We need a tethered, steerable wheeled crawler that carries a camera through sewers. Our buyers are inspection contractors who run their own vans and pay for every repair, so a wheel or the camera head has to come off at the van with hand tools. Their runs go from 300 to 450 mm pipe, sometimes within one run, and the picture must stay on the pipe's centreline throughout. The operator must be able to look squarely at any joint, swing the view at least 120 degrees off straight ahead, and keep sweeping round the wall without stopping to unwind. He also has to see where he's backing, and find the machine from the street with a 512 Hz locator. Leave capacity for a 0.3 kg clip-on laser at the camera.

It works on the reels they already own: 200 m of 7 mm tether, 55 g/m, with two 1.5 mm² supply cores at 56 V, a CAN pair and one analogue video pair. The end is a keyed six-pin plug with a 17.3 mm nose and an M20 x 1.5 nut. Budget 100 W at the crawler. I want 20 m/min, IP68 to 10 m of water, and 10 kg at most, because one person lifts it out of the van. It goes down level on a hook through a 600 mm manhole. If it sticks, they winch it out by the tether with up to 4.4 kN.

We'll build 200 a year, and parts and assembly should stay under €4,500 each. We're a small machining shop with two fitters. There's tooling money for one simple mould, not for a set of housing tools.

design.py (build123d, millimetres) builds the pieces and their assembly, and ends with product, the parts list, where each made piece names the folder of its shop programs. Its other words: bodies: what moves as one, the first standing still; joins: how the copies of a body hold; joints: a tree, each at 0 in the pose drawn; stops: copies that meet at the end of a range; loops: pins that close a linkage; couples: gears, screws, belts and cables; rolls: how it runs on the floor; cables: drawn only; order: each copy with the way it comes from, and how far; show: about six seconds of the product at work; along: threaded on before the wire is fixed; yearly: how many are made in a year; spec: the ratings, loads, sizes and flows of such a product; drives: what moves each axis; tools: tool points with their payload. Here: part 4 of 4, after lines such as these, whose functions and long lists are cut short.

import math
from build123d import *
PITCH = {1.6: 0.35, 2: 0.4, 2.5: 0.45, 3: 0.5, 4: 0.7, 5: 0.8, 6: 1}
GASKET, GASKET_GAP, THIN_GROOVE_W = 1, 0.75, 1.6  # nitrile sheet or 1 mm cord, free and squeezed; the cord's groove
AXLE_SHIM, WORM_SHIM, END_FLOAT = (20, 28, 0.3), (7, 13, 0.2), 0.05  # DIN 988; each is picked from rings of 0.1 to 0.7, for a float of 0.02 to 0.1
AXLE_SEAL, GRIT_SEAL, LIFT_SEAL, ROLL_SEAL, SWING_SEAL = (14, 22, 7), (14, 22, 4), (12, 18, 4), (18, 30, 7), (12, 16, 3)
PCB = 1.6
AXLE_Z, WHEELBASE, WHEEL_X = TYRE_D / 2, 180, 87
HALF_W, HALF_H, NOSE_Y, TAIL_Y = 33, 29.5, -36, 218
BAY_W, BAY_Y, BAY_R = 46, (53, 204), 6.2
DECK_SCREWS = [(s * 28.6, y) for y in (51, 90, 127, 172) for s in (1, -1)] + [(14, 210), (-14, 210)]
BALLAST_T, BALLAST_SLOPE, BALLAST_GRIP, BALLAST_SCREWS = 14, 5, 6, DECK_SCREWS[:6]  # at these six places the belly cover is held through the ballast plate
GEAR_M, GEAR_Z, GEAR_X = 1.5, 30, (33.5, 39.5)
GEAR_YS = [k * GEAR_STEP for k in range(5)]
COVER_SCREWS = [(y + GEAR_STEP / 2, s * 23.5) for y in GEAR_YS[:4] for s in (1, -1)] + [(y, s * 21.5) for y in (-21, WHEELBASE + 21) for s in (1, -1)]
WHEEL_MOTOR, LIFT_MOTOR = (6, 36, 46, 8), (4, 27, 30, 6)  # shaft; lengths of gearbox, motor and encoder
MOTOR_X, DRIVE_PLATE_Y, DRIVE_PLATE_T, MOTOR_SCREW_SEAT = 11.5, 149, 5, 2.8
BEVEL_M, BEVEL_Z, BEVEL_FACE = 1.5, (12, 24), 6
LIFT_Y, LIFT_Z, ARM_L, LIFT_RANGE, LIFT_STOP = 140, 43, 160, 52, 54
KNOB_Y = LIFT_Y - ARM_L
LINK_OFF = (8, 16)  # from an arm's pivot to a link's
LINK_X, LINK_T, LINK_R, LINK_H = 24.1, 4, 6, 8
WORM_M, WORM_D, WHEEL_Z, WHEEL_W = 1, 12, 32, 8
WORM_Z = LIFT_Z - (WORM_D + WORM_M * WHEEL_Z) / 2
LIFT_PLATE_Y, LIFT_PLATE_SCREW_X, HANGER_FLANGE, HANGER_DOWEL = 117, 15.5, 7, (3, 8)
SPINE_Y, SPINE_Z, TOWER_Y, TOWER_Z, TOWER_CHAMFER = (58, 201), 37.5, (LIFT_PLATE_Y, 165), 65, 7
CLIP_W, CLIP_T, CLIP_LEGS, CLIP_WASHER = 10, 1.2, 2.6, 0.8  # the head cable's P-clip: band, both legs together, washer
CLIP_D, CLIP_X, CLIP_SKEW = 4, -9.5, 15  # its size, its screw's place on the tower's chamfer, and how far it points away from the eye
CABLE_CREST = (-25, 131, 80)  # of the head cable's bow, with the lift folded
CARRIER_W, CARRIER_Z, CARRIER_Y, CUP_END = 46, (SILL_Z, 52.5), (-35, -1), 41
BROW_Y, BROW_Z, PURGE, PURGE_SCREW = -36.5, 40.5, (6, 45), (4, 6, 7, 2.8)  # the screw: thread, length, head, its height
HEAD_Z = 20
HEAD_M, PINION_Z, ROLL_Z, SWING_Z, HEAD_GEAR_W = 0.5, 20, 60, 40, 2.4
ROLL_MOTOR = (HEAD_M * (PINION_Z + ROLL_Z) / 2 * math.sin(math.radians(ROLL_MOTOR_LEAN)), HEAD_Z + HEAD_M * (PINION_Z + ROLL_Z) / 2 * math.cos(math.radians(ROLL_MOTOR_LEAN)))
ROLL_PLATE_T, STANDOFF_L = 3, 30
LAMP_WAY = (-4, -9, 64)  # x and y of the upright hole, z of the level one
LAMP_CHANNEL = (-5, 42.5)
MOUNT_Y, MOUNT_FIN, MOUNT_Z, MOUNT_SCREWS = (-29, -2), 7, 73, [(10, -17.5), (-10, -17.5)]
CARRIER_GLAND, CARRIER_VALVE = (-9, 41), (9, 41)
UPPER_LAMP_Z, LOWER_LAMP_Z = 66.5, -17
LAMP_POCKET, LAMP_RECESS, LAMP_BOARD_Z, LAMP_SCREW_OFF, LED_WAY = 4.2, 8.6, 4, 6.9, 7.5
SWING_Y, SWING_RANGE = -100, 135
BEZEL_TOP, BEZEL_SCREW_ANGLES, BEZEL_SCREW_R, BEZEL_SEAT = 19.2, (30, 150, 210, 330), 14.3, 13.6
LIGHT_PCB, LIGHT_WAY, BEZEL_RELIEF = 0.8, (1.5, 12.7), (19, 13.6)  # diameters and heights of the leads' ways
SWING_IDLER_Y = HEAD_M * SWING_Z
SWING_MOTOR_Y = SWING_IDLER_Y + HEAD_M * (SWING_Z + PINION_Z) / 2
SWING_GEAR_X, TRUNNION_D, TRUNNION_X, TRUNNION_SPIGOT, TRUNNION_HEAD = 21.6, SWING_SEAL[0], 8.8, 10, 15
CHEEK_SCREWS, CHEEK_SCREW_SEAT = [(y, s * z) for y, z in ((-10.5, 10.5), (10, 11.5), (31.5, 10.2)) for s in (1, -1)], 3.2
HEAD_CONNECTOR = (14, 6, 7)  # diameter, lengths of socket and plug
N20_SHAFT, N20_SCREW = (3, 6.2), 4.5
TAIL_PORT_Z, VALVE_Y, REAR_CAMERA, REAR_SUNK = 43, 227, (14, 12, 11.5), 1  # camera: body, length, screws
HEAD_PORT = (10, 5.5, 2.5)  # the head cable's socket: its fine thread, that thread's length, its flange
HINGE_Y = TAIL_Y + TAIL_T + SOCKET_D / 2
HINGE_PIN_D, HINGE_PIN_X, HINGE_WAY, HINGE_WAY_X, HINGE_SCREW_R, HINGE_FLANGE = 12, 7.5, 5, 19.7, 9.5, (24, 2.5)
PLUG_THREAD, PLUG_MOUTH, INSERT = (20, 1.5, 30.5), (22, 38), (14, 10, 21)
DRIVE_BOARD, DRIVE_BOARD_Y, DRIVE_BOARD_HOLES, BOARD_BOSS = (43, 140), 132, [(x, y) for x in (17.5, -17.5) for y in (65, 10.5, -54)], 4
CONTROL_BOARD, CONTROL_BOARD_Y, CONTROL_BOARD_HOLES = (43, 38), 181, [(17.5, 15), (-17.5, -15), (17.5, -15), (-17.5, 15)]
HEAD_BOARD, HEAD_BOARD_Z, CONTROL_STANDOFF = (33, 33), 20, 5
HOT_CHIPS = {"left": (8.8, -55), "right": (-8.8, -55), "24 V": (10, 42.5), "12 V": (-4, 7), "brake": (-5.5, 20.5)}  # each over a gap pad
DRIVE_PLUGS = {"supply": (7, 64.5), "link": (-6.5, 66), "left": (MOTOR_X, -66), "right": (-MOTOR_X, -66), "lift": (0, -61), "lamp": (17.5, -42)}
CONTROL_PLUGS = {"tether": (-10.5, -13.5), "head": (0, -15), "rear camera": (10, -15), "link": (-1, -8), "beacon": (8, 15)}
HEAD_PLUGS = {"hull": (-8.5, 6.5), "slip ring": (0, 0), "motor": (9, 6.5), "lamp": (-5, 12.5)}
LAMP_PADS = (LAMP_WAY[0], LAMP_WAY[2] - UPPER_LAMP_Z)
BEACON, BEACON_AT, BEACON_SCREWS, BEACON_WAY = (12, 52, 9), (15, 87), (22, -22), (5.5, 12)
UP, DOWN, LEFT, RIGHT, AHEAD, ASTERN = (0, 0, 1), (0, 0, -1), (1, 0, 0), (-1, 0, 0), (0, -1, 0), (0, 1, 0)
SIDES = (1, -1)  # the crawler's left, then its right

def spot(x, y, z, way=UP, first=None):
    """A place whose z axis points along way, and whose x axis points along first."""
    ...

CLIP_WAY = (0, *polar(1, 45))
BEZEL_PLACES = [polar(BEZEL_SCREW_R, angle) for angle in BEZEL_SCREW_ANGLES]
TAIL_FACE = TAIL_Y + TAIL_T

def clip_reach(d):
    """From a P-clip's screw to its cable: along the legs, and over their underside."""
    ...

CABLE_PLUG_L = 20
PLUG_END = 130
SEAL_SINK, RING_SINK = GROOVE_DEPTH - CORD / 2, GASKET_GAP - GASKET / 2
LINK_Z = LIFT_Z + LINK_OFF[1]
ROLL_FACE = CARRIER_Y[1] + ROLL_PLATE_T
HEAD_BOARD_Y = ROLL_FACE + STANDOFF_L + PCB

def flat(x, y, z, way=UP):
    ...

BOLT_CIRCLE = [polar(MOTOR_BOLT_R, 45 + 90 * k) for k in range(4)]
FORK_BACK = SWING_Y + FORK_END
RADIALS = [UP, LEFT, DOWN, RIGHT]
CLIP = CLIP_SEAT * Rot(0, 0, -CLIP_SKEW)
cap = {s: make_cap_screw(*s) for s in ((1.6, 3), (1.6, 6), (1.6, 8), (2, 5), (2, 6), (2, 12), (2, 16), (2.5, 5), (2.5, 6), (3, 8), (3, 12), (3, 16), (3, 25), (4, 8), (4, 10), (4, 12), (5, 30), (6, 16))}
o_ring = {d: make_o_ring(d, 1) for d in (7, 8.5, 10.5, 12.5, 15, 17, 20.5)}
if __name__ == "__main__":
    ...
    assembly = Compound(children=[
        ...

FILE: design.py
        flat(BEACON_AT[0], BEACON_AT[1] + BEACON_WAY[1], SPINE_Z - RING_SINK) * o_ring[7],  # Beacon seal-1
        *[flat(BEACON_AT[0], BEACON_AT[1] + y, SPINE_Z + 2) * cap[2.5, 6] for y in BEACON_SCREWS],  # Beacon screw
    ])


# ---------------------------------------------------------------- the product
def c(names, *numbers):
    """The copies of those numbers (or the first) of each piece in a comma-separated list."""
    return [f"{name}-{n}" for name in names.split(", ") for n in numbers or (1,)]


def batch(name, size, k=0):
    """The k-th batch of so many copies of a piece."""
    return c(name, *range(k * size + 1, (k + 1) * size + 1))


def made(name, material, finish, folder=None, **more):
    return {name: {"folder": folder or name.lower().replace(" ", "_"), "material": material, "finish": finish, **more}}


def unit(names, bought, material=None, finish=None, grams=None, **more):
    given = {key: value for key, value in (("material", material), ("finish", finish), ("grams", grams)) if value}
    return {name: {"bought": bought, **given, **more} for name in names.split(", ")}


def screw(names, size):
    return unit(names, size, "stainless steel 304", "stainless steel")


def thread(d, start, end, male=False, pitch=None):
    return {"male": male, "d": d, "pitch": pitch or PITCH[d], "from": list(start), "to": list(end)}


def put(copies, way=None, travel=30, **more):
    return {"put": copies, **({"from": list(way), "travel": travel} if way else {}), **more}


def each(copies, way, travel=30):
    return [put([copy], way, travel) for copy in copies]


def group(name, *steps):
    return {"group": name, "steps": list(steps)}


def at(x, y, z):
    return [x, y, AXLE_Z + z]


def hinge(name, on, place, axis, moves=None, **more):
    return {"name": name, "type": "hinge", "on": on, "moves": moves or name, "at": at(*place), "axis": list(axis), **more}


def on(body, *points):
    """Points of a cable, each a place (z from the axles) and the way that it runs there."""
    return [[body, at(*place), list(way)] for place, way in points]


def cable(d, colour, through):
    return {"d": d, "finish": f"{colour} plastic", "through": through}


def twin(d, colours, through):
    """Two wires, or two twisted pairs, side by side."""
    return [cable(d, colour, [[body, [x + s * d / 2, y, z + s * d / 2], way] for body, (x, y, z), way in through]) for s, colour in zip(SIDES, colours)]


def drive_plug(name, over=2):
    x, y = DRIVE_PLUGS[name]
    return x, DRIVE_BOARD_Y + y, BOARD_BOSS - HALF_H + PCB + over


def control_plug(name, under=2):
    x, y = CONTROL_PLUGS[name]
    return x, CONTROL_BOARD_Y - y, HALF_H - CONTROL_STANDOFF - PCB - under


def head_plug(name, before=2):
    x, z = HEAD_PLUGS[name]
    return x, HEAD_BOARD_Y - PCB - before, HEAD_BOARD_Z + z


def through_hinge(s):
    """From the socket's insert through a hollow hinge pin and its lug into the hull."""
    return on("cable socket", ((s * 1.8, HINGE_Y + INSERT[1], 0), AHEAD), ((s * 1.8, HINGE_Y + 6, 0), AHEAD), ((s * HINGE_PIN_X, HINGE_Y, 0), (s, 0, 0))) + on(
        "hull", ((s * 13.5, HINGE_Y, 0), (s, 0, 0)), ((s * HINGE_WAY_X, HINGE_Y - 5.5, 0), AHEAD), ((s * HINGE_WAY_X, TAIL_Y + 15, 0), AHEAD), ((s * 11, TAIL_Y - 2, 2), AHEAD))


ALU, INOX, SHAFT_STEEL, BLACK, BRIGHT = "aluminium 6061-T6", "stainless steel 303", "stainless steel 420", "#2c2c30 anodised aluminium", "stainless steel"
MOTOR_THREADS = [thread(2, (x, y, 0), (x, y, -4.8)) for x, y in BOLT_CIRCLE]
WHEEL_MOTOR_NAME = "planetary gear motor 22 mm, 24 V 21 W, 83:1, 110 rpm, 1.8 N m, 1.4 A, Hall encoder"
LIFT_MOTOR_NAME = "planetary gear motor 22 mm, 24 V, 231:1, 36 rpm, 0.5 N m, 0.3 A, Hall encoder"
HEAD_MOTOR_NAME = "micro metal gear motor 12 mm, 12 V, 380:1, 60 rpm, 0.12 N m, 0.2 A, encoder, slip clutch at 0.22 N m, short shaft"
TETHER_PLUG_NAME = "six-way tether plug, keyed, with captive coupling nut M20 x 1.5, potted, with steel armour, 60 V 5 A"
SLIP_RING_NAME = "capsule slip ring 12.4 mm, 12 ways, 2 A"
BEARING_RINGS = lambda name: f"{name} bearing inner ring, {name} bearing outer ring"
THRUST_WASHERS = "Thrust bearing housing washer, Thrust bearing shaft washer"

pieces = {}

for entry in (
    *[made(name, ALU, BLACK) for name in ("Chassis", "Side cover", "Lid", "Belly cover", "Tail block", "Lift arm", "Carrier cover", "Lamp mount", "Fork", "Arm cover", "Camera ball", "Window ring", "Lamp ring")],
    made("Carrier", ALU, "#444446 anodised aluminium"), made("Upper lamp bar", ALU, "#4a4846 anodised aluminium", "lamp_bar"), made("Lower lamp bar", ALU, "#77746e anodised aluminium", "lamp_bar"),
    made("Rim", ALU, "#c4c6c8 anodised aluminium"), *[made(name, ALU, "aluminium") for name in ("Drive plate", "Pinion plate", "Lift plate", "Worm case", "Roll plate", "Bearing spacer")],
    *[made(name, INOX, BRIGHT) for name in ("Hub", "Bezel", "Cable socket", "Worm wheel hub")],
    *[made(name, SHAFT_STEEL, BRIGHT) for name in ("Front axle", "Rear axle", "Lift shaft", "Roll shaft", "Drive trunnion", "Wire trunnion")],  # hardened and ground under their lip seals
    *[made(name, "case-hardening steel 16MnCr5", "steel") for name in ("Axle gear", "Idler gear", "Idler pin", "Worm", "Bevel wheel", "Bevel pinion")],
    *[made(name, "brass C360", "brass") for name in ("Roll gear", "Head pinion", "Swing idler")],
    made("Swing bush", "phosphor bronze", "bronze"), made("Hinge pin", "phosphor bronze", "tin-plated bronze"),
    made("Ballast plate", "stainless steel 304", BRIGHT), made("Level link", "stainless steel 304", BRIGHT), made("Bearing retainer", "stainless steel 304", BRIGHT), made("Tyre", "rubber NR", "black rubber"), made("Lamp gasket", "rubber NBR", "black rubber"),
    made("Gear guard", "PA12", "grey plastic"), made("Light cover", "resin", "clear"),
    *[made(name, "FR4", "green plastic") for name in ("Drive board", "Control board", "Head board", "Lamp board")], made("Light board", "FR4", "black plastic"),
    unit("Wheel motor", WHEEL_MOTOR_NAME, "steel", "blackened steel", 165, threads=MOTOR_THREADS), unit("Wheel motor shaft", WHEEL_MOTOR_NAME, "steel C45", "steel", 5),
    unit("Lift motor", LIFT_MOTOR_NAME, "steel", "zinc steel", 100, threads=MOTOR_THREADS), unit("Lift motor shaft", LIFT_MOTOR_NAME, "steel C45", "steel", 2),
    unit("Head motor", HEAD_MOTOR_NAME, "steel", "zinc steel", 11, threads=[thread(1.6, (s * N20_SCREW, 0, 0), (s * N20_SCREW, 0, -2.2)) for s in SIDES]), unit("Head motor shaft", HEAD_MOTOR_NAME, "steel", "steel", 0.6),
    unit("Worm wheel", "stock worm wheel, throated, module 1, 32 teeth, for a right-hand single-start worm of 12, bored to 19.5", "phosphor bronze", "bronze", 40),
    unit("Tolerance ring", "tolerance ring 18 x 19.5 x 8, slips at 9 N m", "spring steel", "steel", 1),
    unit(BEARING_RINGS("Chassis"), "BEARING 6901"), unit(BEARING_RINGS("Cover"), "BEARING 6902"), unit(BEARING_RINGS("Roll"), "BEARING 6802"), unit(BEARING_RINGS("Pinion"), "BEARING 6800"),
    *[unit(f"Thrust bearing {seat} washer", "thrust ball bearing F7-13M, grooved, 7 x 13 x 4.5", "bearing steel 100Cr6", "steel", grams) for seat, grams in (("housing", 0.9), ("shaft", 1.3))],
    *[unit(f"Lift plate bearing {ring} ring, Worm bearing {ring} ring", "deep groove ball bearing 687, open, 7 x 14 x 3.5", "bearing steel 100Cr6", "steel", grams) for ring, grams in (("inner", 0.7), ("outer", 1.4))],
    *[unit(name, "shim ring {} x {} x {}, steel, DIN 988".format(*size), "steel", "steel", grams) for name, size, grams in (("Axle shim", AXLE_SHIM, 0.7), ("Worm shim", WORM_SHIM, 0.15))],
    *[unit(name, "rotary shaft seal {} x {} x {}, type AS, nbr, stainless spring, short lip for 1 bar".format(*size), "rubber", "black rubber", grams)
      for name, size, grams in (("Axle seal", AXLE_SEAL, 3.6), ("Grit seal", GRIT_SEAL, 2), ("Lift shaft seal", LIFT_SEAL, 1.2), ("Roll seal", ROLL_SEAL, 7), ("Swing seal", SWING_SEAL, 0.6))],
    *[unit(name, f"O-ring {bore} x 1.5, nitrile", "rubber NBR", "black rubber", round(0.007 * bore, 1)) for name, bore in (("Side cover seal", 178), ("Bay seal", 124), ("Carrier seal", 48), ("Tail seal", 45), ("Fork seal", 35))],
    unit("Arm seal", "O-ring 44 x 1, nitrile", "rubber NBR", "black rubber", 0.15), unit("Plug seal", "ORING 15x1.5"),
    *[unit(name, f"ORING {bore}x1") for name, bore in (("Lamp mount seal, Beacon seal", 7), ("Trunnion seal", 8.5), ("Hinge seal", 10.5), ("Lug seal, Rear camera seal", 12.5), ("Lamp seal", 15), ("Window seal", 17), ("Bezel seal", 20.5))],
    unit("Idler bush", "sintered bronze bush 8 x 12 x 8", "sintered bronze", "bronze", 3.3), unit("Lift shaft bush", "wrapped composite bush 12 x 14 x 8", "steel with bronze and PTFE lining", "tin-plated steel", 2.4),
    unit("Arm bush", "flanged plain bush 8 x 10 x 10, flange 15, acetal", "acetal (POM)", "dark grey plastic", 0.55), unit("Link bush", "flanged plain bush 5 x 7 x 5, flange 11, acetal", "acetal (POM)", "dark grey plastic", 0.2),
    *[unit(name, f"PTFE liner tube {size}", "PTFE", "white plastic", grams) for name, size, grams in (("Trunnion wire bush", "3.5 x 4.5 x 10.5", 0.14), ("Roll wire bush", "5 x 6 x 18", 0.35), ("Hinge wire bush", "5.5 x 6.5 x 8", 0.2))],
    unit("Fork wire bush", "PTFE liner tube 10 x 11 x 2.9", "PTFE", "white plastic", 0.1), unit("Tail wire bush", "nylon liner tube 4.2 x 5 x 22", "PA6", "white plastic", 0.14),
    unit("Gap pad", "soft thermal gap pad, 4.5 mm thick, 3 W/m K, self-adhesive", "silicone rubber", "grey rubber", 1.2),  # drawn at its fitted 4 mm
    unit("Arm pivot", "shoulder screw 8 x 10, M6, ISO 7379, stainless", "stainless steel 304", "blackened steel", 11, threads=[thread(6, (0, 0, -2), (0, 0, -11), True)]),
    unit("Link pivot", "shoulder screw 5 x 10, M4, stainless", "stainless steel 304", "blackened steel", 4, threads=[thread(4, (0, 0, -2), (0, 0, -8), True)]),
    unit("Gear key", "parallel key DIN6885 A 5 x 5 x 8, steel C45", "steel C45", "bright steel", 1.4), unit("Wheel key", "parallel key DIN6885 A 4 x 4 x 14, stainless", "stainless steel 316", BRIGHT, 1.7),
    unit("Circlip", "shaft circlip DIN 471 15 x 1, groove 14.3 x 1.1", "spring steel", "blackened spring steel", 0.718, flexible=True),
    unit("Worm wheel pin", "slotted spring pin ISO 8752 3 x 20, heavy duty, 6.32 kN", "spring steel", "oiled spring steel", 0.7, flexible=True), unit("Home magnet", "MAGNET 10x3"),
    unit("Bevel pin", "ISO2338 3x16"), screw("Swing idler pin, Lift plate dowel", "ISO2338 3x8"), screw("Stop pin", "ISO2338 2.5x6"),
    screw("Head motor screw", "ISO4762 M1.6x3"), screw("Arm cover screw", "ISO4762 M1.6x6"), screw("Bezel screw", "ISO4762 M1.6x8"),
    screw("Slip ring screw, Lamp board screw, Rear camera screw, Head board screw, Gear guard screw", "ISO4762 M2x5"), screw("Hinge pin screw, Motor screw, Retainer screw", "ISO4762 M2x6"),
    screw("Lift motor screw", "ISO4762 M2x12"), screw("Pinion plate screw", "ISO4762 M3x8"), screw("Lamp bar screw", "ISO4762 M2x16"),
    screw("Control board screw", "ISO4762 M2.5x5"), screw("Drive board screw, Beacon screw", "ISO4762 M2.5x6"), screw("Side cover screw, Lift plate screw", "ISO4762 M3x12"),
    screw("Ballast screw", "ISO4762 M3x16"), screw("Lamp mount screw, Carrier cover screw", "ISO4762 M3x25"), screw("Clip screw", "ISO4762 M4x8"), screw("Arm screw", "ISO4762 M4x10"), screw("Hub screw", "ISO4762 M4x12"), screw("Tail screw", "ISO4762 M5x30"), screw("Wheel screw", "ISO4762 M6x16"),
    screw("Fork screw", "ISO10642 M3x6"), screw("Deck screw", "ISO10642 M3x10"), screw("Drive plate screw", "ISO10642 M3x16"), screw("Set screw, Lock pin", "ISO4026 M3x3"), screw("Trunnion screw", "ISO4026 M2x6"),
    screw("Wheel washer", "ISO7089 M6"), screw("Clip washer", "ISO7089 M4"), unit("Arm washer", "large washer ISO 7093 M4, 12 x 1, stainless", "stainless steel 304", BRIGHT, 0.8),
    unit("Head board standoff", "male-female hexagon standoff M2 x 30 + 7, 4 across flats, brass", "brass", "brass", 3.5, threads=[thread(2, (0, 0, 0), (0, 0, -7), True), thread(2, (0, 0, STANDOFF_L), (0, 0, STANDOFF_L - 5))]),
    unit("Control board standoff", "male-female hexagon standoff M2.5 x 5 + 4, 5 across flats, brass", "brass", "brass", 0.9, threads=[thread(2.5, (0, 0, 0), (0, 0, -4), True), thread(2.5, (0, 0, CONTROL_STANDOFF), (0, 0, 1.2))]),
    unit("Slip ring", SLIP_RING_NAME, "ABS", "black plastic", 7), unit("Slip ring rotor", SLIP_RING_NAME, "ABS", "black plastic", 2),
    unit("Zoom camera", "autofocus zoom camera module, 1/4 inch sensor, with gravity sensor, 12 V 1.5 W", "aluminium", "black plastic", 18), unit("Window", "sapphire window 20 x 1.5", "glass", "clear", 1.9),
    unit("Upper lamp optic", "LED flood lens 14.6 x 5, 120 degrees, warm tint", "acrylic", "#d2b778 plastic", 0.8), unit("Lower lamp optic", "LED flood lens 14.6 x 5, 120 degrees, frosted", "acrylic", "#d3cbb4 plastic", 0.8),
    unit("Lamp glass", "toughened glass disc 17 x 1.5", "glass", "clear", 0.85),
    unit("Rear camera", "sealed rear view camera with three LEDs, 12 V 1.5 W", "stainless steel 304", "black plastic", 14), unit("Beacon", "512 Hz sonde with tuned coil and its own oscillator, potted in plastic, 12 V 0.6 W", "ferrite and epoxy", "black plastic", 16),
    unit("Gland", "brass cable gland M8 x 1.25 with sealing ring, cable 3.5 to 5 mm, IP68", "brass", "chrome", 8, threads=[thread(8, (0, 0, 0), (0, 0, -4.5), True, 1.25)]),
    unit("Fill valve", "gas fill valve M8 x 1 with cap and sealing ring", "brass", "brass", 8, threads=[thread(8, (0, 0, 0), (0, 0, -5), True, 1)]),
    unit("Hinge pin plug", "screw plug M8 x 1 x 5 with hexagon socket and captive nitrile seal, stainless", "stainless steel 316", BRIGHT, 3.5, threads=[thread(8, (0, 0, 0), (0, 0, -5), True, 1)]),
    unit("Purge screw", "sealing screw M4 x 6, low head with hexagon socket and captive nitrile seal, stainless", "stainless steel 316", BRIGHT, 1.2, threads=[thread(4, (0, 0, 0), (0, 0, -PURGE_SCREW[1]), True)]),
    unit("Tower clip", f"nylon P-clip {CLIP_D} mm, 10 wide, M4, black", "PA6", "black plastic", 0.6, flexible=True),
    unit("Head cable socket", "M8 panel socket, 8 poles, 1.5 A, gas-tight, with leads, fixing thread M10 x 1 and sealing ring", "brass", "chrome", 5,
         threads=[thread(HEAD_PORT[0], (0, 0, 0), (0, 0, -HEAD_PORT[1]), True, 1), thread(8, (0, 0, HEAD_PORT[2]), (0, 0, HEAD_PORT[2] - 5), pitch=1)]),
    unit("Head cable plug", "M8 plug, 8 poles, IP68, moulded on a water-blocked cable", "PUR and brass", "black plastic", 5, threads=[thread(8, (0, 0, 0), (0, 0, -5), True, 1)]),
    unit("Head socket, Head plug", "keyed twelve-way circular connector, 14 mm, 1 A, unsealed, socket and plug", "PBT-GF30", "black plastic", 1.8),
    unit("Socket insert", "sealed six-pin connector insert, keyed, 60 V 5 A", "PBT-GF30", "black plastic", 4),
    unit("Tether plug", TETHER_PLUG_NAME, "stainless steel 316", BRIGHT, 110),
    unit("Coupling nut", TETHER_PLUG_NAME, "stainless steel 316", BRIGHT, 75, threads=[thread(PLUG_THREAD[0], (0, 0, PLUG_MOUTH[1] + 0.5), (0, 0, PLUG_THREAD[2] + 0.5), True, PLUG_THREAD[1])]),
):
    pieces.update(entry)

bodies = {
    "hull": c("Chassis"),
    "lift arms": c("Lift shaft, Worm wheel, Tolerance ring, Worm wheel hub, Worm wheel pin") + c("Lift arm, Arm washer, Arm screw, Arm bush", 1, 2),
    "worm": c("Worm, Lift motor shaft, Worm bearing inner ring, Lift plate bearing inner ring, Worm shim, Set screw") + c("Thrust bearing shaft washer", 1, 2),
    "carrier": c("Carrier, Purge screw, Carrier cover, Carrier seal, Roll seal, Bearing spacer, Bearing retainer, Gland, Roll plate, Head motor, Slip ring, Lamp mount, Lamp mount seal, Upper lamp bar, Lamp gasket, Lamp board, Head board")
    + c("Arm pivot, Roll bearing outer ring, Head motor screw, Slip ring screw, Lamp mount screw, Lamp board screw", 1, 2) + c("Link pivot", 2, 4) + c("Fill valve", 2) + batch("Retainer screw", 4)
    + c("Head board standoff, Head board screw, Upper lamp optic, Lamp seal, Lamp glass, Lamp ring", 1, 2, 3) + batch("Carrier cover screw", 4) + batch("Lamp bar screw", 4),
    "roll pinion": c("Head motor shaft, Head pinion"),
    "fork": c("Fork, Fork seal, Roll shaft, Roll wire bush, Fork wire bush, Roll gear, Circlip, Slip ring rotor, Head socket, Head plug, Swing idler pin, Stop pin") + c("Head motor", 2) + c("Head motor screw", 3, 4) + batch("Fork screw", 4)
    + batch("Arm cover screw", 2 * len(CHEEK_SCREWS)) + c("Roll bearing inner ring, Swing seal, Swing bush, Arm seal, Arm cover", 1, 2),
    "swing idler": c("Swing idler"),
    "swing pinion": c("Head motor shaft, Head pinion", 2),
    "camera": c("Camera ball, Zoom camera, Bezel, Bezel seal, Window seal, Window, Window ring, Drive trunnion, Wire trunnion, Trunnion wire bush") + c("Trunnion seal, Trunnion screw, Light board, Light cover", 1, 2) + batch("Bezel screw", len(BEZEL_PLACES)),
    "cable socket": c("Cable socket, Socket insert, Plug seal, Tether plug, Coupling nut, Lock pin"),
}
joints = [
    hinge("lift", "hull", (0, LIFT_Y, LIFT_Z), RIGHT, "lift arms", range=[0, LIFT_RANGE]),
    hinge("worm", "hull", (0, LIFT_Y, WORM_Z), ASTERN),
    hinge("carrier", "lift arms", (0, KNOB_Y, LIFT_Z), RIGHT),
    hinge("head roll", "carrier", (0, SWING_Y, HEAD_Z), AHEAD, "fork"),
    hinge("roll pinion", "carrier", (ROLL_MOTOR[0], ROLL_FACE, ROLL_MOTOR[1]), AHEAD),
    hinge("head swing", "fork", (0, SWING_Y, HEAD_Z), RIGHT, "camera", range=[-SWING_RANGE, SWING_RANGE]),
    hinge("swing idler", "fork", (SWING_GEAR_X, SWING_Y + SWING_IDLER_Y, HEAD_Z), RIGHT),
    hinge("swing pinion", "fork", (SWING_GEAR_X, SWING_Y + SWING_MOTOR_Y, HEAD_Z), RIGHT),
    hinge("cable hinge", "hull", (0, HINGE_Y, 0), LEFT, "cable socket", range=[0, 90]),
]
couples = [
    {"follows": "worm", "drive": "lift", "ratio": WHEEL_Z, "between": c("Worm, Worm wheel")},
    {"follows": "roll pinion", "drive": "head roll", "ratio": -ROLL_Z / PINION_Z, "between": c("Head pinion, Roll gear")},
    {"follows": "swing idler", "drive": "head swing", "ratio": -1, "between": c("Swing idler, Drive trunnion")},
    {"follows": "swing pinion", "drive": "swing idler", "ratio": -SWING_Z / PINION_Z, "between": ["Head pinion-2", "Swing idler-1"]},
]
drives = [
    {"joint": "lift", "by": c("Lift motor, Lift motor shaft"), "rated": 6, "peak": 7.2, "speed": 6.7},  # 0.5 N m x 32 x 0.38; the current limit acts before the tolerance ring slips; the worm locks itself; a Hall switch finds the magnet before the carrier lands
    {"joint": "head roll", "by": c("Head motor, Head motor shaft"), "rated": 0.32, "peak": 0.59, "speed": 40},  # 0.12 N m x 3 x 0.9; the camera's gravity sensor gives its zero
    {"joint": "head swing", "by": c("Head motor, Head motor shaft", 2), "rated": 0.2, "peak": 0.37, "speed": 40},  # 0.12 N m x 2 x 0.85; it finds its zero on the stop pin
]
pairs = lambda kind, first, second: [[a, b, kind] for a, b in zip(first, second * len(first) if len(second) == 1 else second)]
# Spur, bevel and worm gears run in a stiff, tacky gear grease (NLGI 2 to 3) that stays in their cases, the head's gears and bushes in a light one
# The room between each axle's two seals is packed with waterproof grease, and the hinge pins go into their lugs with a barrier paste
# The fork is laser-engraved beside the head's four screws: LET GAS OUT BY PURGE SCREW FIRST
# Every screw, ring and set screw goes in with medium threadlocker, and the two pins through the fork's arms with sealing compound; no join lists them
# Inner rings are a light push fit (j5), and lip seals and bushes are sold oversize; they are drawn size on size and listed as pressed
joins = [
    *pairs("overmould", batch("Tyre", 4), batch("Rim", 4)),
    *pairs("press", batch("Chassis bearing outer ring", 4) + batch("Idler pin", 6), c("Chassis")),
    *pairs("press", batch("Chassis bearing inner ring", 4) + batch("Cover bearing inner ring", 4), 2 * ["Front axle-1", "Rear axle-1", "Front axle-2", "Rear axle-2"]),
    *pairs("press", batch("Axle seal", 4) + batch("Grit seal", 4), 2 * c("Side cover", 1, 1, 2, 2)),
    *pairs("press", batch("Idler bush", 6), batch("Idler gear", 6)),
    *pairs("press", c("Bevel pin", 1, 2), c("Rear axle", 1, 2)),
    *pairs("press", c("Pinion bearing inner ring, Pinion bearing outer ring", 1, 2), c("Bevel pinion", 1, 2) + c("Pinion plate", 1, 1)),
    *pairs("glue", c("Bevel pinion", 1, 2) + c("Worm"), c("Wheel motor shaft", 1, 2) + c("Lift motor shaft")),  # retaining compound, besides the flats and the set screw
    *pairs("glue", batch("Gap pad", len(HOT_CHIPS)), c("Belly cover")),
    *pairs("glue", c("Home magnet"), c("Chassis")),  # under a skin of epoxy
    *pairs("press", c("Lift shaft bush, Lift shaft seal", 1, 2) + batch("Lift plate dowel", 4), c("Lid")),
    *pairs("press", c("Lift plate bearing inner ring") + c("Thrust bearing shaft washer", 1, 2), c("Worm")),
    *pairs("glue", c("Worm bearing inner ring"), c("Worm")),  # medium retaining compound, which a puller can break
    *pairs("press", c("Worm wheel pin, Tolerance ring, Worm wheel"), c("Lift shaft, Worm wheel hub, Tolerance ring")),
    *pairs("press", c("Arm bush", 1, 2) + batch("Link bush", 4), c("Lift arm", 1, 2) + c("Level link", 1, 1, 2, 2)),
    *pairs("press", c("Roll seal") + c("Roll bearing outer ring", 1, 2), c("Carrier")),
    *pairs("press", c("Roll bearing inner ring", 1, 2), c("Roll shaft")),
    *pairs("glue", c("Head pinion", 1, 2) + c("Slip ring rotor, Head socket, Socket insert"), c("Head motor shaft", 1, 2) + c("Roll shaft, Roll shaft, Cable socket")),  # the rotor lies in silicone, which lets it find its axis
    *pairs("press", c("Swing seal, Swing bush", 1, 2) + c("Swing idler pin, Stop pin"), c("Fork")),
    *pairs("press", c("Drive trunnion, Wire trunnion"), c("Camera ball")),
    *pairs("press", c("Trunnion wire bush, Fork wire bush, Roll wire bush") + c("Hinge wire bush", 1, 2), c("Wire trunnion, Fork, Roll shaft") + c("Hinge pin", 1, 2)),
    *pairs("glue", c("Tail wire bush", 1, 2), c("Tail block")),  # in silicone, so that they can be drawn out
    *pairs("glue", c("Light board, Light cover", 1, 2), c("Bezel")),  # potted in clear epoxy, with the leads' ways
]
loops, rolling, wheel_steps, gear_steps, lever_steps = [], [], [], [], []
for k, (s, hand) in enumerate(zip(SIDES, ("left", "right"))):
    n, out, inward = k + 1, (s, 0, 0), (-s, 0, 0)
    front, rear = 2 * k + 1, 2 * k + 2
    for w, end, y in ((front, "front", 0), (rear, "rear", WHEELBASE)):
        name = f"{hand} {end} wheel"
        bodies[name] = c("Tyre, Rim, Hub, Wheel washer, Wheel screw, Wheel key, Axle gear, Gear key, Chassis bearing inner ring, Cover bearing inner ring", w) + batch("Hub screw", 4, w - 1) + c(f"{end.capitalize()} axle", n)
        joints.append(hinge(name, "hull", (s * WHEEL_X, y, 0), LEFT))
        rolling.append([name, f"Tyre-{w}"])
        wheel_steps += [put(c("Wheel key", w), UP, 10), group(name, put(c("Rim", w)), put(c("Tyre", w), out, 45), put(c("Hub", w), inward), put(batch("Hub screw", 4, w - 1), out)),
                        put([f"@{name}"], out, 50), put(c("Wheel washer", w), out), put(c("Wheel screw", w), out)]
    bodies[f"{hand} rear wheel"] += c("Bevel wheel, Bevel pin", n)
    bodies[f"{hand} motor"] = c("Wheel motor shaft, Pinion bearing inner ring, Bevel pinion", n)
    bodies[f"{hand} link"] = c("Level link", n) + c("Link bush", front, rear)
    joints += [hinge(f"{hand} motor", "hull", (s * MOTOR_X, WHEELBASE, 0), ASTERN), hinge(f"{hand} link", "hull", (s * LINK_X, LIFT_Y + LINK_OFF[0], LINK_Z), RIGHT)]
    loops.append({"between": [f"{hand} link", "carrier"], "at": at(s * LINK_X, KNOB_Y + LINK_OFF[0], LINK_Z), "axis": list(RIGHT)})
    couples.append({"follows": f"{hand} motor", "drive": f"{hand} rear wheel", "ratio": s * BEVEL_Z[1] / BEVEL_Z[0], "between": c("Bevel pinion, Bevel wheel", n)})
    drives.append({"joint": f"{hand} rear wheel", "by": c("Wheel motor, Wheel motor shaft", n), "rated": 3.3, "peak": 4.6, "speed": 330})  # 1.8 N m x 2 x 0.92, for both wheels of the side
    train = [(f"{hand} rear wheel", f"Axle gear-{rear}"), *[(f"{hand} idler {i}", f"Idler gear-{3 * k + i}") for i in (3, 2, 1)], (f"{hand} front wheel", f"Axle gear-{front}")]
    for i in (1, 2, 3):
        bodies[f"{hand} idler {i}"] = c("Idler gear, Idler bush", 3 * k + i)
        joints.append(hinge(f"{hand} idler {i}", "hull", (s * GEAR_X[0], GEAR_YS[i], 0), LEFT))
    couples += [{"follows": b[0], "drive": a[0], "ratio": -1, "between": [b[1], a[1]]} for a, b in zip(train, train[1:])]
    gear_steps += [
        put(c("Drive plate screw", front, rear), out), put(batch("Idler pin", 3, k), out),
        put(c("Axle gear", front, rear), out, 65), *[put(c(BEARING_RINGS("Cover"), w), out, 55) for w in (front, rear)],
        *[step for i in batch("Idler gear", 3, k) for step in (group(i.lower(), put([i]), put([i.replace("gear", "bush")], out)), put([f"@{i.lower()}"], out))],
        group(f"{hand} cover", put(c("Side cover", n)), put(c("Axle seal", front, rear), inward), put(c("Grit seal", front, rear), out), put(c("Axle shim", front, rear), inward), put(c("Side cover seal", n), inward)),
        put([f"@{hand} cover"], out, 65), put(batch("Side cover screw", len(COVER_SCREWS), k), out),
    ]
    lever_steps += [
        group(f"{hand} link", put(c("Level link", n)), put(c("Link bush", front, rear), inward)), put([f"@{hand} link"], out), put(c("Link pivot", front, rear), out),
        group(f"{hand} arm", put(c("Lift arm", n)), put(c("Arm bush", n), inward)), put([f"@{hand} arm"], out), put(c("Arm washer", n), out), put(c("Arm screw", n), out), put(c("Arm pivot", n), out),
    ]


def lamp_steps(k, bar, optic):
    """Builds a lamp bar aside, and screws it on."""
    return [
        group(bar.lower(), put(c(bar)), put(c("Lamp board", k + 1), ASTERN), put(batch("Lamp board screw", 2, k), ASTERN),
              *[put(copies, AHEAD) for copies in (batch(optic, 3), batch("Lamp seal", 3, k), batch("Lamp glass", 3, k), batch("Lamp ring", 3, k))]),
        put(c("Lamp gasket", k + 1), AHEAD), put([f"@{bar.lower()}"], AHEAD), put(batch("Lamp bar screw", 4, k), AHEAD),
    ]


order = [
    put(c("Chassis")), put(c("Home magnet"), AHEAD, 90),
    # each axle takes its inner bearing on the bench, by the inner ring; a sleeve over collar and key then presses the outer ring into the chassis
    *[step for n, s in enumerate(SIDES, 1) for step in (
        group(f"front axle {n}", put(c("Front axle", n)), put(c(BEARING_RINGS("Chassis"), 2 * n - 1), (-s, 0, 0)), put(c("Gear key", 2 * n - 1), UP, 10)), put([f"@front axle {n}"], (s, 0, 0)), put(c("Bevel wheel", n), UP, 60),
        group(f"rear axle {n}", put(c("Rear axle", n)), put(c(BEARING_RINGS("Chassis"), 2 * n), (-s, 0, 0)), put(c("Gear key", 2 * n), UP, 10)), put([f"@rear axle {n}"], (s, 0, 0)), put(c("Bevel pin", n), UP, 50))],
    group("wheel motors", put(c("Drive plate")), *[step for n in (1, 2) for step in (put(c("Wheel motor, Wheel motor shaft", n), AHEAD), put(batch("Motor screw", 4, n - 1), ASTERN))],
          group("pinion plate", put(c("Pinion plate")), *[put(c(BEARING_RINGS("Pinion"), n), ASTERN) for n in (1, 2)], put(c("Bevel pinion", 1, 2), ASTERN)),  # an anvil backs each inner ring through the plate
          put(["@pinion plate"], ASTERN), put(c("Pinion plate screw", 1, 2), ASTERN)),  # the pinions slide onto the motors' flats, and centre the plate for its two screws
    put(["@wheel motors"], path=[[0, -5.2, 0], [0, 0, 60]]),
    *gear_steps,
    *[step for k, way in enumerate((UP, DOWN)) for step in (put(c("Gear guard", k + 1), way, 40), put(batch("Gear guard screw", 2, k), way))],
    # the cores are drawn from the hull's side through the open hinge pins and out of the socket, and soldered to the insert before it goes in; their plugs stay in the hull
    group("tail", put(c("Tail block")), put(c("Tail seal"), AHEAD), group("rear view", put(c("Rear camera")), put(c("Rear camera seal"), AHEAD)), put(["@rear view"], ASTERN), put(c("Rear camera screw", 1, 2), ASTERN),
          put(c("Fill valve"), UP), put(c("Head cable socket"), AHEAD), put(c("Cable socket"), ASTERN, 45),
          *[step for n, s in enumerate(SIDES, 1) for step in (
              group(f"hinge pin {n}", put(c("Hinge pin", n)), put(c("Hinge wire bush", n), (-s, 0, 0)), *each(c("Lug seal", n) + batch("Hinge seal", 2, n - 1)[::-1], (-s, 0, 0))),
              put([f"@hinge pin {n}"], (s, 0, 0)), put(batch("Hinge pin screw", 2, n - 1), (s, 0, 0)))],
          put(c("Tail wire bush", 1, 2), AHEAD, 45), put(c("Socket insert"), ASTERN, 45), *[put(c("Hinge pin plug", n), (s, 0, 0)) for n, s in enumerate(SIDES, 1)]),
    put(["@tail"], ASTERN), put(batch("Tail screw", 4), ASTERN, 40),
    *lamp_steps(1, "Lower lamp bar", "Lower lamp optic"),
    group("lid", put(c("Lid")), *[put(c(name, n), (s, 0, 0)) for name in ("Lift shaft bush", "Lift shaft seal") for n, s in enumerate(SIDES, 1)],
          group("worm wheel", put(c("Worm wheel hub")), *each(c("Tolerance ring, Worm wheel"), RIGHT)), put(["@worm wheel"], DOWN, 40), put(c("Lift shaft"), LEFT, 80), put(c("Worm wheel pin"), DOWN),
          group("lift drive", put(c("Lift plate")), group("worm", put(c("Worm")), put(c(THRUST_WASHERS), AHEAD), put(c("Worm shim"), ASTERN), put(c(THRUST_WASHERS, 2), ASTERN)),
                put(["@worm"], ASTERN), put(c(BEARING_RINGS("Lift plate")), AHEAD), put(c("Lift motor, Lift motor shaft"), AHEAD), put(batch("Lift motor screw", 4), ASTERN, 40),
                put(c("Set screw"), DOWN), put(c("Worm case"), ASTERN, 40), put(c(BEARING_RINGS("Worm")), ASTERN)),
          put(batch("Lift plate dowel", 4), DOWN), put(["@lift drive"], DOWN), put(batch("Lift plate screw", 6), DOWN), *each(c("Beacon seal, Beacon"), UP), put(c("Beacon screw", 1, 2), UP),
          put(batch("Control board standoff", 4), DOWN), put(c("Control board"), DOWN), put(batch("Control board screw", 4), DOWN)),
    # the tail's leads are plugged in while the lid is held over the bay, and their slack is drawn down behind the gear guard from the open belly, which is plugged in and shut last
    put(c("Bay seal"), UP), put(["@lid"], UP, 40), put(batch("Deck screw", len(DECK_SCREWS)), UP, 50),
    group("belly", put(c("Belly cover")), put(batch("Gap pad", len(HOT_CHIPS)), UP), put(c("Drive board"), UP), put(batch("Drive board screw", len(DRIVE_BOARD_HOLES)), UP)),
    put(c("Bay seal", 2), DOWN), put(["@belly"], DOWN), put(c("Deck screw", *range(len(DECK_SCREWS) + 1, 2 * len(DECK_SCREWS) - len(BALLAST_SCREWS) + 1)), DOWN),
    put(c("Ballast plate"), DOWN), put(batch("Ballast screw", len(BALLAST_SCREWS)), DOWN),
    # the head's leads are laid before its covers go on, and end in its plug; the slip ring's end in the socket; plug and socket are drawn as they go in together
    group("head", put(c("Fork")), put(c("Swing idler pin"), LEFT), put(c("Head motor, Head motor shaft", 2), path=[[-6.4, 0, 0], [0, 40, 0]]), put(c("Head motor screw", 3, 4), LEFT), put(c("Fork wire bush"), RIGHT),
          *[put(c(name, n), (s, 0, 0)) for name in ("Swing seal", "Swing bush") for n, s in enumerate(SIDES, 1)],
          put(c("Camera ball"), AHEAD, 50),
          *[step for n, (s, name) in enumerate(zip(SIDES, ("Drive trunnion", "Wire trunnion")), 1) for step in (
              group(name.lower(), put(c(name)), put(c("Trunnion seal", n), (-s, 0, 0))), put([f"@{name.lower()}"], (s, 0, 0)))],
          put(c("Trunnion screw", 1, 2), AHEAD), put(c("Trunnion wire bush"), RIGHT), put(c("Stop pin"), RIGHT), put(c("Head pinion", 2), LEFT), put(c("Swing idler"), LEFT),
          put(c("Zoom camera"), AHEAD, 40),
          group("bezel", put(c("Bezel")), put(c("Light board", 1, 2), AHEAD), put(c("Light cover", 1, 2), AHEAD), put(c("Bezel seal"), ASTERN), *each(c("Window seal, Window, Window ring"), AHEAD)),
          put(["@bezel"], AHEAD), put(batch("Bezel screw", len(BEZEL_PLACES)), AHEAD),
          *[step for k, s in enumerate(SIDES) for step in (
              group(f"arm cover {k + 1}", put(c("Arm cover", k + 1)), put(c("Arm seal", k + 1), (-s, 0, 0))), put([f"@arm cover {k + 1}"], (s, 0, 0)), put(batch("Arm cover screw", len(CHEEK_SCREWS), k), (s, 0, 0)))]),
    group("camera unit", put(c("Carrier")), put(c("Roll seal"), AHEAD), put(c(BEARING_RINGS("Roll")), ASTERN), put(c("Purge screw"), AHEAD),
          group("roll shaft", put(c("Roll shaft")), put(c("Roll wire bush"), ASTERN, 45), put(c("Fork seal"), AHEAD)), put(["@roll shaft"], AHEAD, 45),  # a tube backs the front bearing's inner ring
          put(c("Bearing spacer"), ASTERN), put(c(BEARING_RINGS("Roll"), 2), ASTERN),  # it is pressed by both rings, while the nest backs shaft and carrier
          put(c("Bearing retainer"), ASTERN), put(batch("Retainer screw", 4), ASTERN), put(c("Roll gear"), ASTERN), put(c("Circlip"), ASTERN),
          group("roll drive", put(c("Roll plate")), put(c("Head motor, Head motor shaft"), ASTERN), put(c("Head motor screw", 1, 2), AHEAD), put(c("Head pinion"), AHEAD)), put(["@roll drive"], ASTERN),
          put(batch("Head board standoff", 3), ASTERN), put(c("Slip ring, Slip ring rotor"), ASTERN, 45), put(c("Slip ring screw", 1, 2), ASTERN, 40), put(c("Head board"), ASTERN), put(batch("Head board screw", 3), ASTERN),
          group("cup", put(c("Carrier cover")), put(c("Carrier seal"), AHEAD), put(c("Gland"), ASTERN), put(c("Fill valve", 2), ASTERN)), put(["@cup"], ASTERN, 45), put(batch("Carrier cover screw", 4), ASTERN, 50),
          put(c("Head socket, Head plug"), AHEAD), put(["@head"], AHEAD), *[put(c("Fork screw", n), way) for n, way in enumerate(RADIALS, 1)],
          put(c("Lamp mount seal"), UP), put(c("Lamp mount"), UP), put(c("Lamp mount screw", 1, 2), UP), *lamp_steps(0, "Upper lamp bar", "Upper lamp optic")),
    put(["@camera unit"], UP, 80), put(c("Head cable plug"), AHEAD, 15),
    *lever_steps, *each(c("Tower clip, Clip washer, Clip screw"), CLIP_WAY), *wheel_steps,
    group("tether", put(c("Tether plug, Coupling nut")), put(c("Plug seal"), AHEAD)), put(["@tether"], ASTERN), put(c("Lock pin"), LEFT),
]

# Rails: 56 V from the console by the tether, where the stop button cuts it, and with it every drive; a 5 A fuse on the drive board.
#   200 m of two 1.5 mm2 cores (4.7 ohm) can pass 167 W. All loads at their rating take 100 W, 2.2 A at 46 V; all at their limits 135 W, 3.4 A
#   at 40 V. The converter stops under 32 V, before the line can collapse. It bears 76 V, and the flat-clamp suppressor holds 71 V.
#   24 V 6 A (LM5088) for the three hull motors; 12 V 2 A (TPS5430) for lamps, cameras, beacon and head; 3.3 V on each board.
#   The console's CAN port and video receiver are isolated, and float with the return.
#   The three CAN transceivers (LTC2875) bear 60 V on the bus; where the pair comes aboard, each core has a resettable fuse and a suppressor.
#   On the drive and head boards a TVS array at the socket takes static discharges.
# Drive board: a DRV8871 each for the left, right (1.4 A, limited to 2 A) and lift motor (0.3 A, limited to 0.36 A), and their Hall
#   encoders, by three six-way leads; a switch for the lower lamp; 12 V and CAN by the link to the control board. It halts when the
#   commands stop, and throttles the wheels when the crawler would take over 100 W. Over 27 V a brake resistor takes what the motors send back; if that lasts, the bridges short the motors.
#   Its heat goes through vias and gap pads into the belly cover.
# Control board: the tether's CAN, and its video by an AC-coupled line driver; slope and pressure sensors; the rear camera, the beacon and the head cable.
# Head board: a DRV8847 for the roll and swing motors (0.2 A) with their encoders; switches for the upper lamp and the ring light; the head's
#   pressure sensor, and the lift's Hall switch. The swing motor, the zoom camera and the ring light hang on the slip ring.
#   There are no brakes: worm and gearboxes hold.
# The wheels have no clutch: the crawler backs out under power, or is dragged by its tether
# Each lead has a spare length, so that its cover can be lifted and unplugged; they are drawn by their shortest ways
# Hull and head each hold gas at 1 bar. The hull's goes from its valve through the tail into the bay, and through the axles' bearings under the side
#   covers; the head's from its valve into the carrier, and through the roll shaft's vent into fork and ball; the purge screw lets the damp air out.
LEADS = ("red", "black")
LAMP_BACK = GASKET_GAP + LAMP_BOARD_Z - PCB
LOW_WAY = (-LAMP_PADS[0], LOWER_LAMP_Z - LAMP_PADS[1])
MOTOR_END, LIFT_MOTOR_END = DRIVE_PLATE_Y - sum(WHEEL_MOTOR[1:]), LIFT_PLATE_Y - sum(LIFT_MOTOR[1:])
ROTOR_END, PLUG_FACE = ROLL_FACE - 9, FORK_BACK - sum(HEAD_CONNECTOR[1:])
PORT_END, BEACON_LEAD = TAIL_Y - HEAD_PORT[2] - CABLE_PLUG_L, BEACON_AT[1] + BEACON_WAY[1]
CLIP_MOUTHS = [Plane(CLIP * spot(-clip_reach(CLIP_D)[0], s * CLIP_W / 2, clip_reach(CLIP_D)[1], AHEAD)) for s in SIDES]
cables = [
    cable(7, "yellow", on("cable socket", ((0, HINGE_Y + PLUG_END, 0), ASTERN), ((0, HINGE_Y + PLUG_END + 70, -8), (0, 1, -0.25)))),  # tether
    *twin(1.5, LEADS, through_hinge(1) + on("hull", ((8, BAY_Y[1] - 1, 1), (0, -1, -0.2)), (drive_plug("supply", 16), DOWN), (drive_plug("supply"), DOWN))),
    *twin(1.2, ("green", "white"), through_hinge(-1) + on("hull", ((-10, BAY_Y[1], 8), AHEAD), (control_plug("tether", 6), UP), (control_plug("tether"), UP))),  # CAN and video
    cable(3, "grey", on("hull", (control_plug("link"), DOWN), (control_plug("link", 5), (0, 0.2, -1)), ((-5, 197, 3), (0, 0.3, -1)), (drive_plug("link", 10), DOWN), (drive_plug("link"), DOWN))),  # behind the gear guard
    *[cable(1.3, "grey", on("hull", ((s * MOTOR_X, MOTOR_END, 1), AHEAD), ((s * MOTOR_X, MOTOR_END - 5, -5), DOWN), ((s * MOTOR_X, MOTOR_END, -10.5), ASTERN), (drive_plug(hand, 8), DOWN), (drive_plug(hand), DOWN)))
      for s, hand in zip(SIDES, ("left", "right"))],  # six-way ribbons
    cable(2.6, "grey", on("hull", ((0, LIFT_MOTOR_END + 3, WORM_Z - 8), DOWN), ((0, LIFT_MOTOR_END + 3, 3), DOWN), (drive_plug("lift", 7), DOWN), (drive_plug("lift"), DOWN))),
    *twin(1, LEADS, on("hull", ((LOW_WAY[0], NOSE_Y - LAMP_BACK, LOW_WAY[1]), ASTERN), ((LOW_WAY[0], BAY_Y[0] - 1, LOW_WAY[1]), ASTERN), ((9, 58, -15), LEFT), ((15.5, 58, -15), LEFT), ((20.8, 65, -13), ASTERN),
                       ((19.5, 83, -12), ASTERN), (drive_plug("lamp", 7), DOWN), (drive_plug("lamp"), DOWN))),
    *twin(0.9, LEADS, on("hull", ((BEACON_AT[0], BEACON_LEAD, HALF_H), DOWN), ((BEACON_AT[0], BEACON_LEAD, HALF_H - 1), DOWN), ((20.8, 118, 18), ASTERN), ((20.8, 155, 18), ASTERN), ((15, 161, 17.6), RIGHT),
                         (control_plug("beacon", 5), (-0.3, 0.5, 1)), (control_plug("beacon"), UP))),
    cable(1.4, "black", on("hull", ((-1.8, TAIL_FACE - REAR_SUNK - REAR_CAMERA[1], TAIL_PORT_Z - 2), AHEAD), ((-1.8, VALVE_Y, 33), DOWN), ((-1.8, VALVE_Y, 20), DOWN), ((3, TAIL_Y, 10), AHEAD), ((10, BAY_Y[1], 10), AHEAD),
                           (control_plug("rear camera", 6), UP), (control_plug("rear camera"), UP))),
    # the head cable unplugs at the tail, and is clamped on the tower's chamfer, which aims it upward; from there 125 mm of it stand in one free bow to the gland, over the right link and beside the eye
    cable(2.4, "grey", on("hull", (control_plug("head"), DOWN), (control_plug("head", 5), DOWN), ((0, BAY_Y[1] + 1, 9), ASTERN), ((1, TAIL_Y + 1, 10), ASTERN), ((1.2, VALVE_Y + 1.3, 20), UP), ((1.2, VALVE_Y + 1.3, 33), UP),
                          ((0, TAIL_Y + HEAD_PORT[1] - 1, TAIL_PORT_Z - 1), (0, -1, 0.6)))),

    cable(4.5, "black", on("hull", ((0, PORT_END, TAIL_PORT_Z), AHEAD), ((-7, 180, 46), (-1, -0.9, 0.5)), *[(end.origin, end.z_dir) for end in CLIP_MOUTHS]) + on("right link", (CABLE_CREST, AHEAD))
          + on("carrier", ((CARRIER_GLAND[0], CUP_END + 14, CARRIER_GLAND[1]), AHEAD), ((CARRIER_GLAND[0], CUP_END + 4, CARRIER_GLAND[1]), AHEAD))),
    cable(2.4, "grey", on("carrier", ((CARRIER_GLAND[0], CUP_END + 4, CARRIER_GLAND[1]), AHEAD), ((CARRIER_GLAND[0], 26, CARRIER_GLAND[1] + 0.6), AHEAD), ((-8.7, 18.4, 34), DOWN), (head_plug("hull", 6), ASTERN), (head_plug("hull"), ASTERN))),
    cable(1.2, "grey", on("carrier", ((ROLL_MOTOR[0], ROLL_FACE + 24.7, ROLL_MOTOR[1] - 5), DOWN), ((8, 21, 29.5), AHEAD), ((9, 16.5, 24), DOWN), ((10, 21, 20.5), (0, 1, 0.3)), (head_plug("motor", 5), (0, 1, 0.3)), (head_plug("motor"), ASTERN))),
    *twin(0.9, LEADS, on("carrier", (head_plug("lamp"), AHEAD), (head_plug("lamp", 5), AHEAD), ((-4.5, 6, LAMP_CHANNEL[1]), AHEAD), ((LAMP_WAY[0], LAMP_WAY[1] + 4, LAMP_CHANNEL[1]), AHEAD), ((*LAMP_WAY[:2], LAMP_CHANNEL[1] + 4), UP),
                         ((*LAMP_WAY[:2], LAMP_WAY[2] - 4), UP), ((LAMP_WAY[0], LAMP_WAY[1] - 4, LAMP_WAY[2]), AHEAD), ((LAMP_WAY[0], MOUNT_Y[0] - LAMP_BACK, LAMP_WAY[2]), AHEAD))),
    cable(3, "grey", on("carrier", ((0, ROLL_FACE + 19.5, HEAD_Z), ASTERN), (head_plug("slip ring"), ASTERN))),
    cable(3, "grey", on("fork", ((0, ROTOR_END, HEAD_Z), AHEAD), ((0, FORK_BACK, HEAD_Z), AHEAD))),  # from the slip ring to the head's socket
    cable(1.4, "grey", on("fork", ((-4, PLUG_FACE, HEAD_Z + 2), AHEAD), ((-7, SWING_Y + SWING_MOTOR_Y + 5, HEAD_Z + 2), AHEAD))),  # swing motor
    cable(1.2, "black", on("fork", ((-3, PLUG_FACE, HEAD_Z - 2), AHEAD), ((-9, PLUG_FACE - 4.5, HEAD_Z - 2), (-1, -0.3, 0)), ((-18, SWING_Y + 38, HEAD_Z), (-1, -0.8, 0)),
                           ((-23.2, SWING_Y + 29, HEAD_Z), AHEAD), ((-23.3, SWING_Y + 3.3, HEAD_Z), AHEAD), ((-19.3, SWING_Y - 0.7, HEAD_Z), LEFT)) + on("camera", ((-8.5, SWING_Y, HEAD_Z), LEFT))),
    *[cable(0.7, "red", on("camera", ((-9.2, SWING_Y - 1, HEAD_Z + s / 2), AHEAD), ((-9.2, SWING_Y - 6, HEAD_Z + s / 2), AHEAD), ((-8.4, SWING_Y - 10, HEAD_Z + 2 * s), (0.1, -0.6, s)), ((-6.1, SWING_Y - 11.7, HEAD_Z + 6.1 * s), (1, -0.2, s)),
                           ((-2, SWING_Y - LIGHT_WAY[1], HEAD_Z + 8.2 * s), (1, 0, 0.25 * s)), ((0, SWING_Y - LIGHT_WAY[1], HEAD_Z + 10.2 * s), (0, 0, s)), ((0, SWING_Y - LIGHT_WAY[1], HEAD_Z + 12.2 * s), (0, 0, s))))
      for s in SIDES],  # a twisted pair to each board of the ring light
]

product = {
    "name": "Pipe inspection crawler",
    "yearly": 200,
    "pieces": pieces,
    "bodies": bodies,
    "joins": joins,
    "joints": joints,
    "stops": [*[{"joint": "cable hinge", "at": angle, "between": c("Cable socket, Tail block")} for angle in (0, 90)],
              {"joint": "lift", "at": 0, "between": c("Carrier, Chassis")}, {"joint": "lift", "at": LIFT_STOP, "between": c("Lift arm, Lid")}],
    "loops": loops,
    "couples": couples,
    "drives": drives,
    "rolls": {"along": list(AHEAD), "wheels": rolling},
    "tools": [{"on": "Bezel-1", "at": at(0, SWING_Y - BEZEL_TOP, HEAD_Z), "payload_kg": 0.3}],
    "cables": cables,
    "order": order,
    "show": [
        {"light": True, "seconds": 0.4},
        {"move": {"roll": 250}, "seconds": 1.5},
        {"move": {"lift": 45}, "seconds": 1.2},
        {"move": {"head swing": 90}, "seconds": 0.7},
        {"move": {"head roll": 360}, "seconds": 1.8},
        {"move": {"head swing": -60}, "seconds": 0.7},
        {"move": {"head swing": 0, "lift": 0}, "seconds": 1},
    ],
    "spec": {
        "grams": 9600,
        "volts": 56, "watts": 100, "ip": 68,
        "loads": [{"on": "Tether plug-1", "newtons": 4400, "way": list(ASTERN)}, {"in": "Chassis-1", "bar": 1}],
    },
}
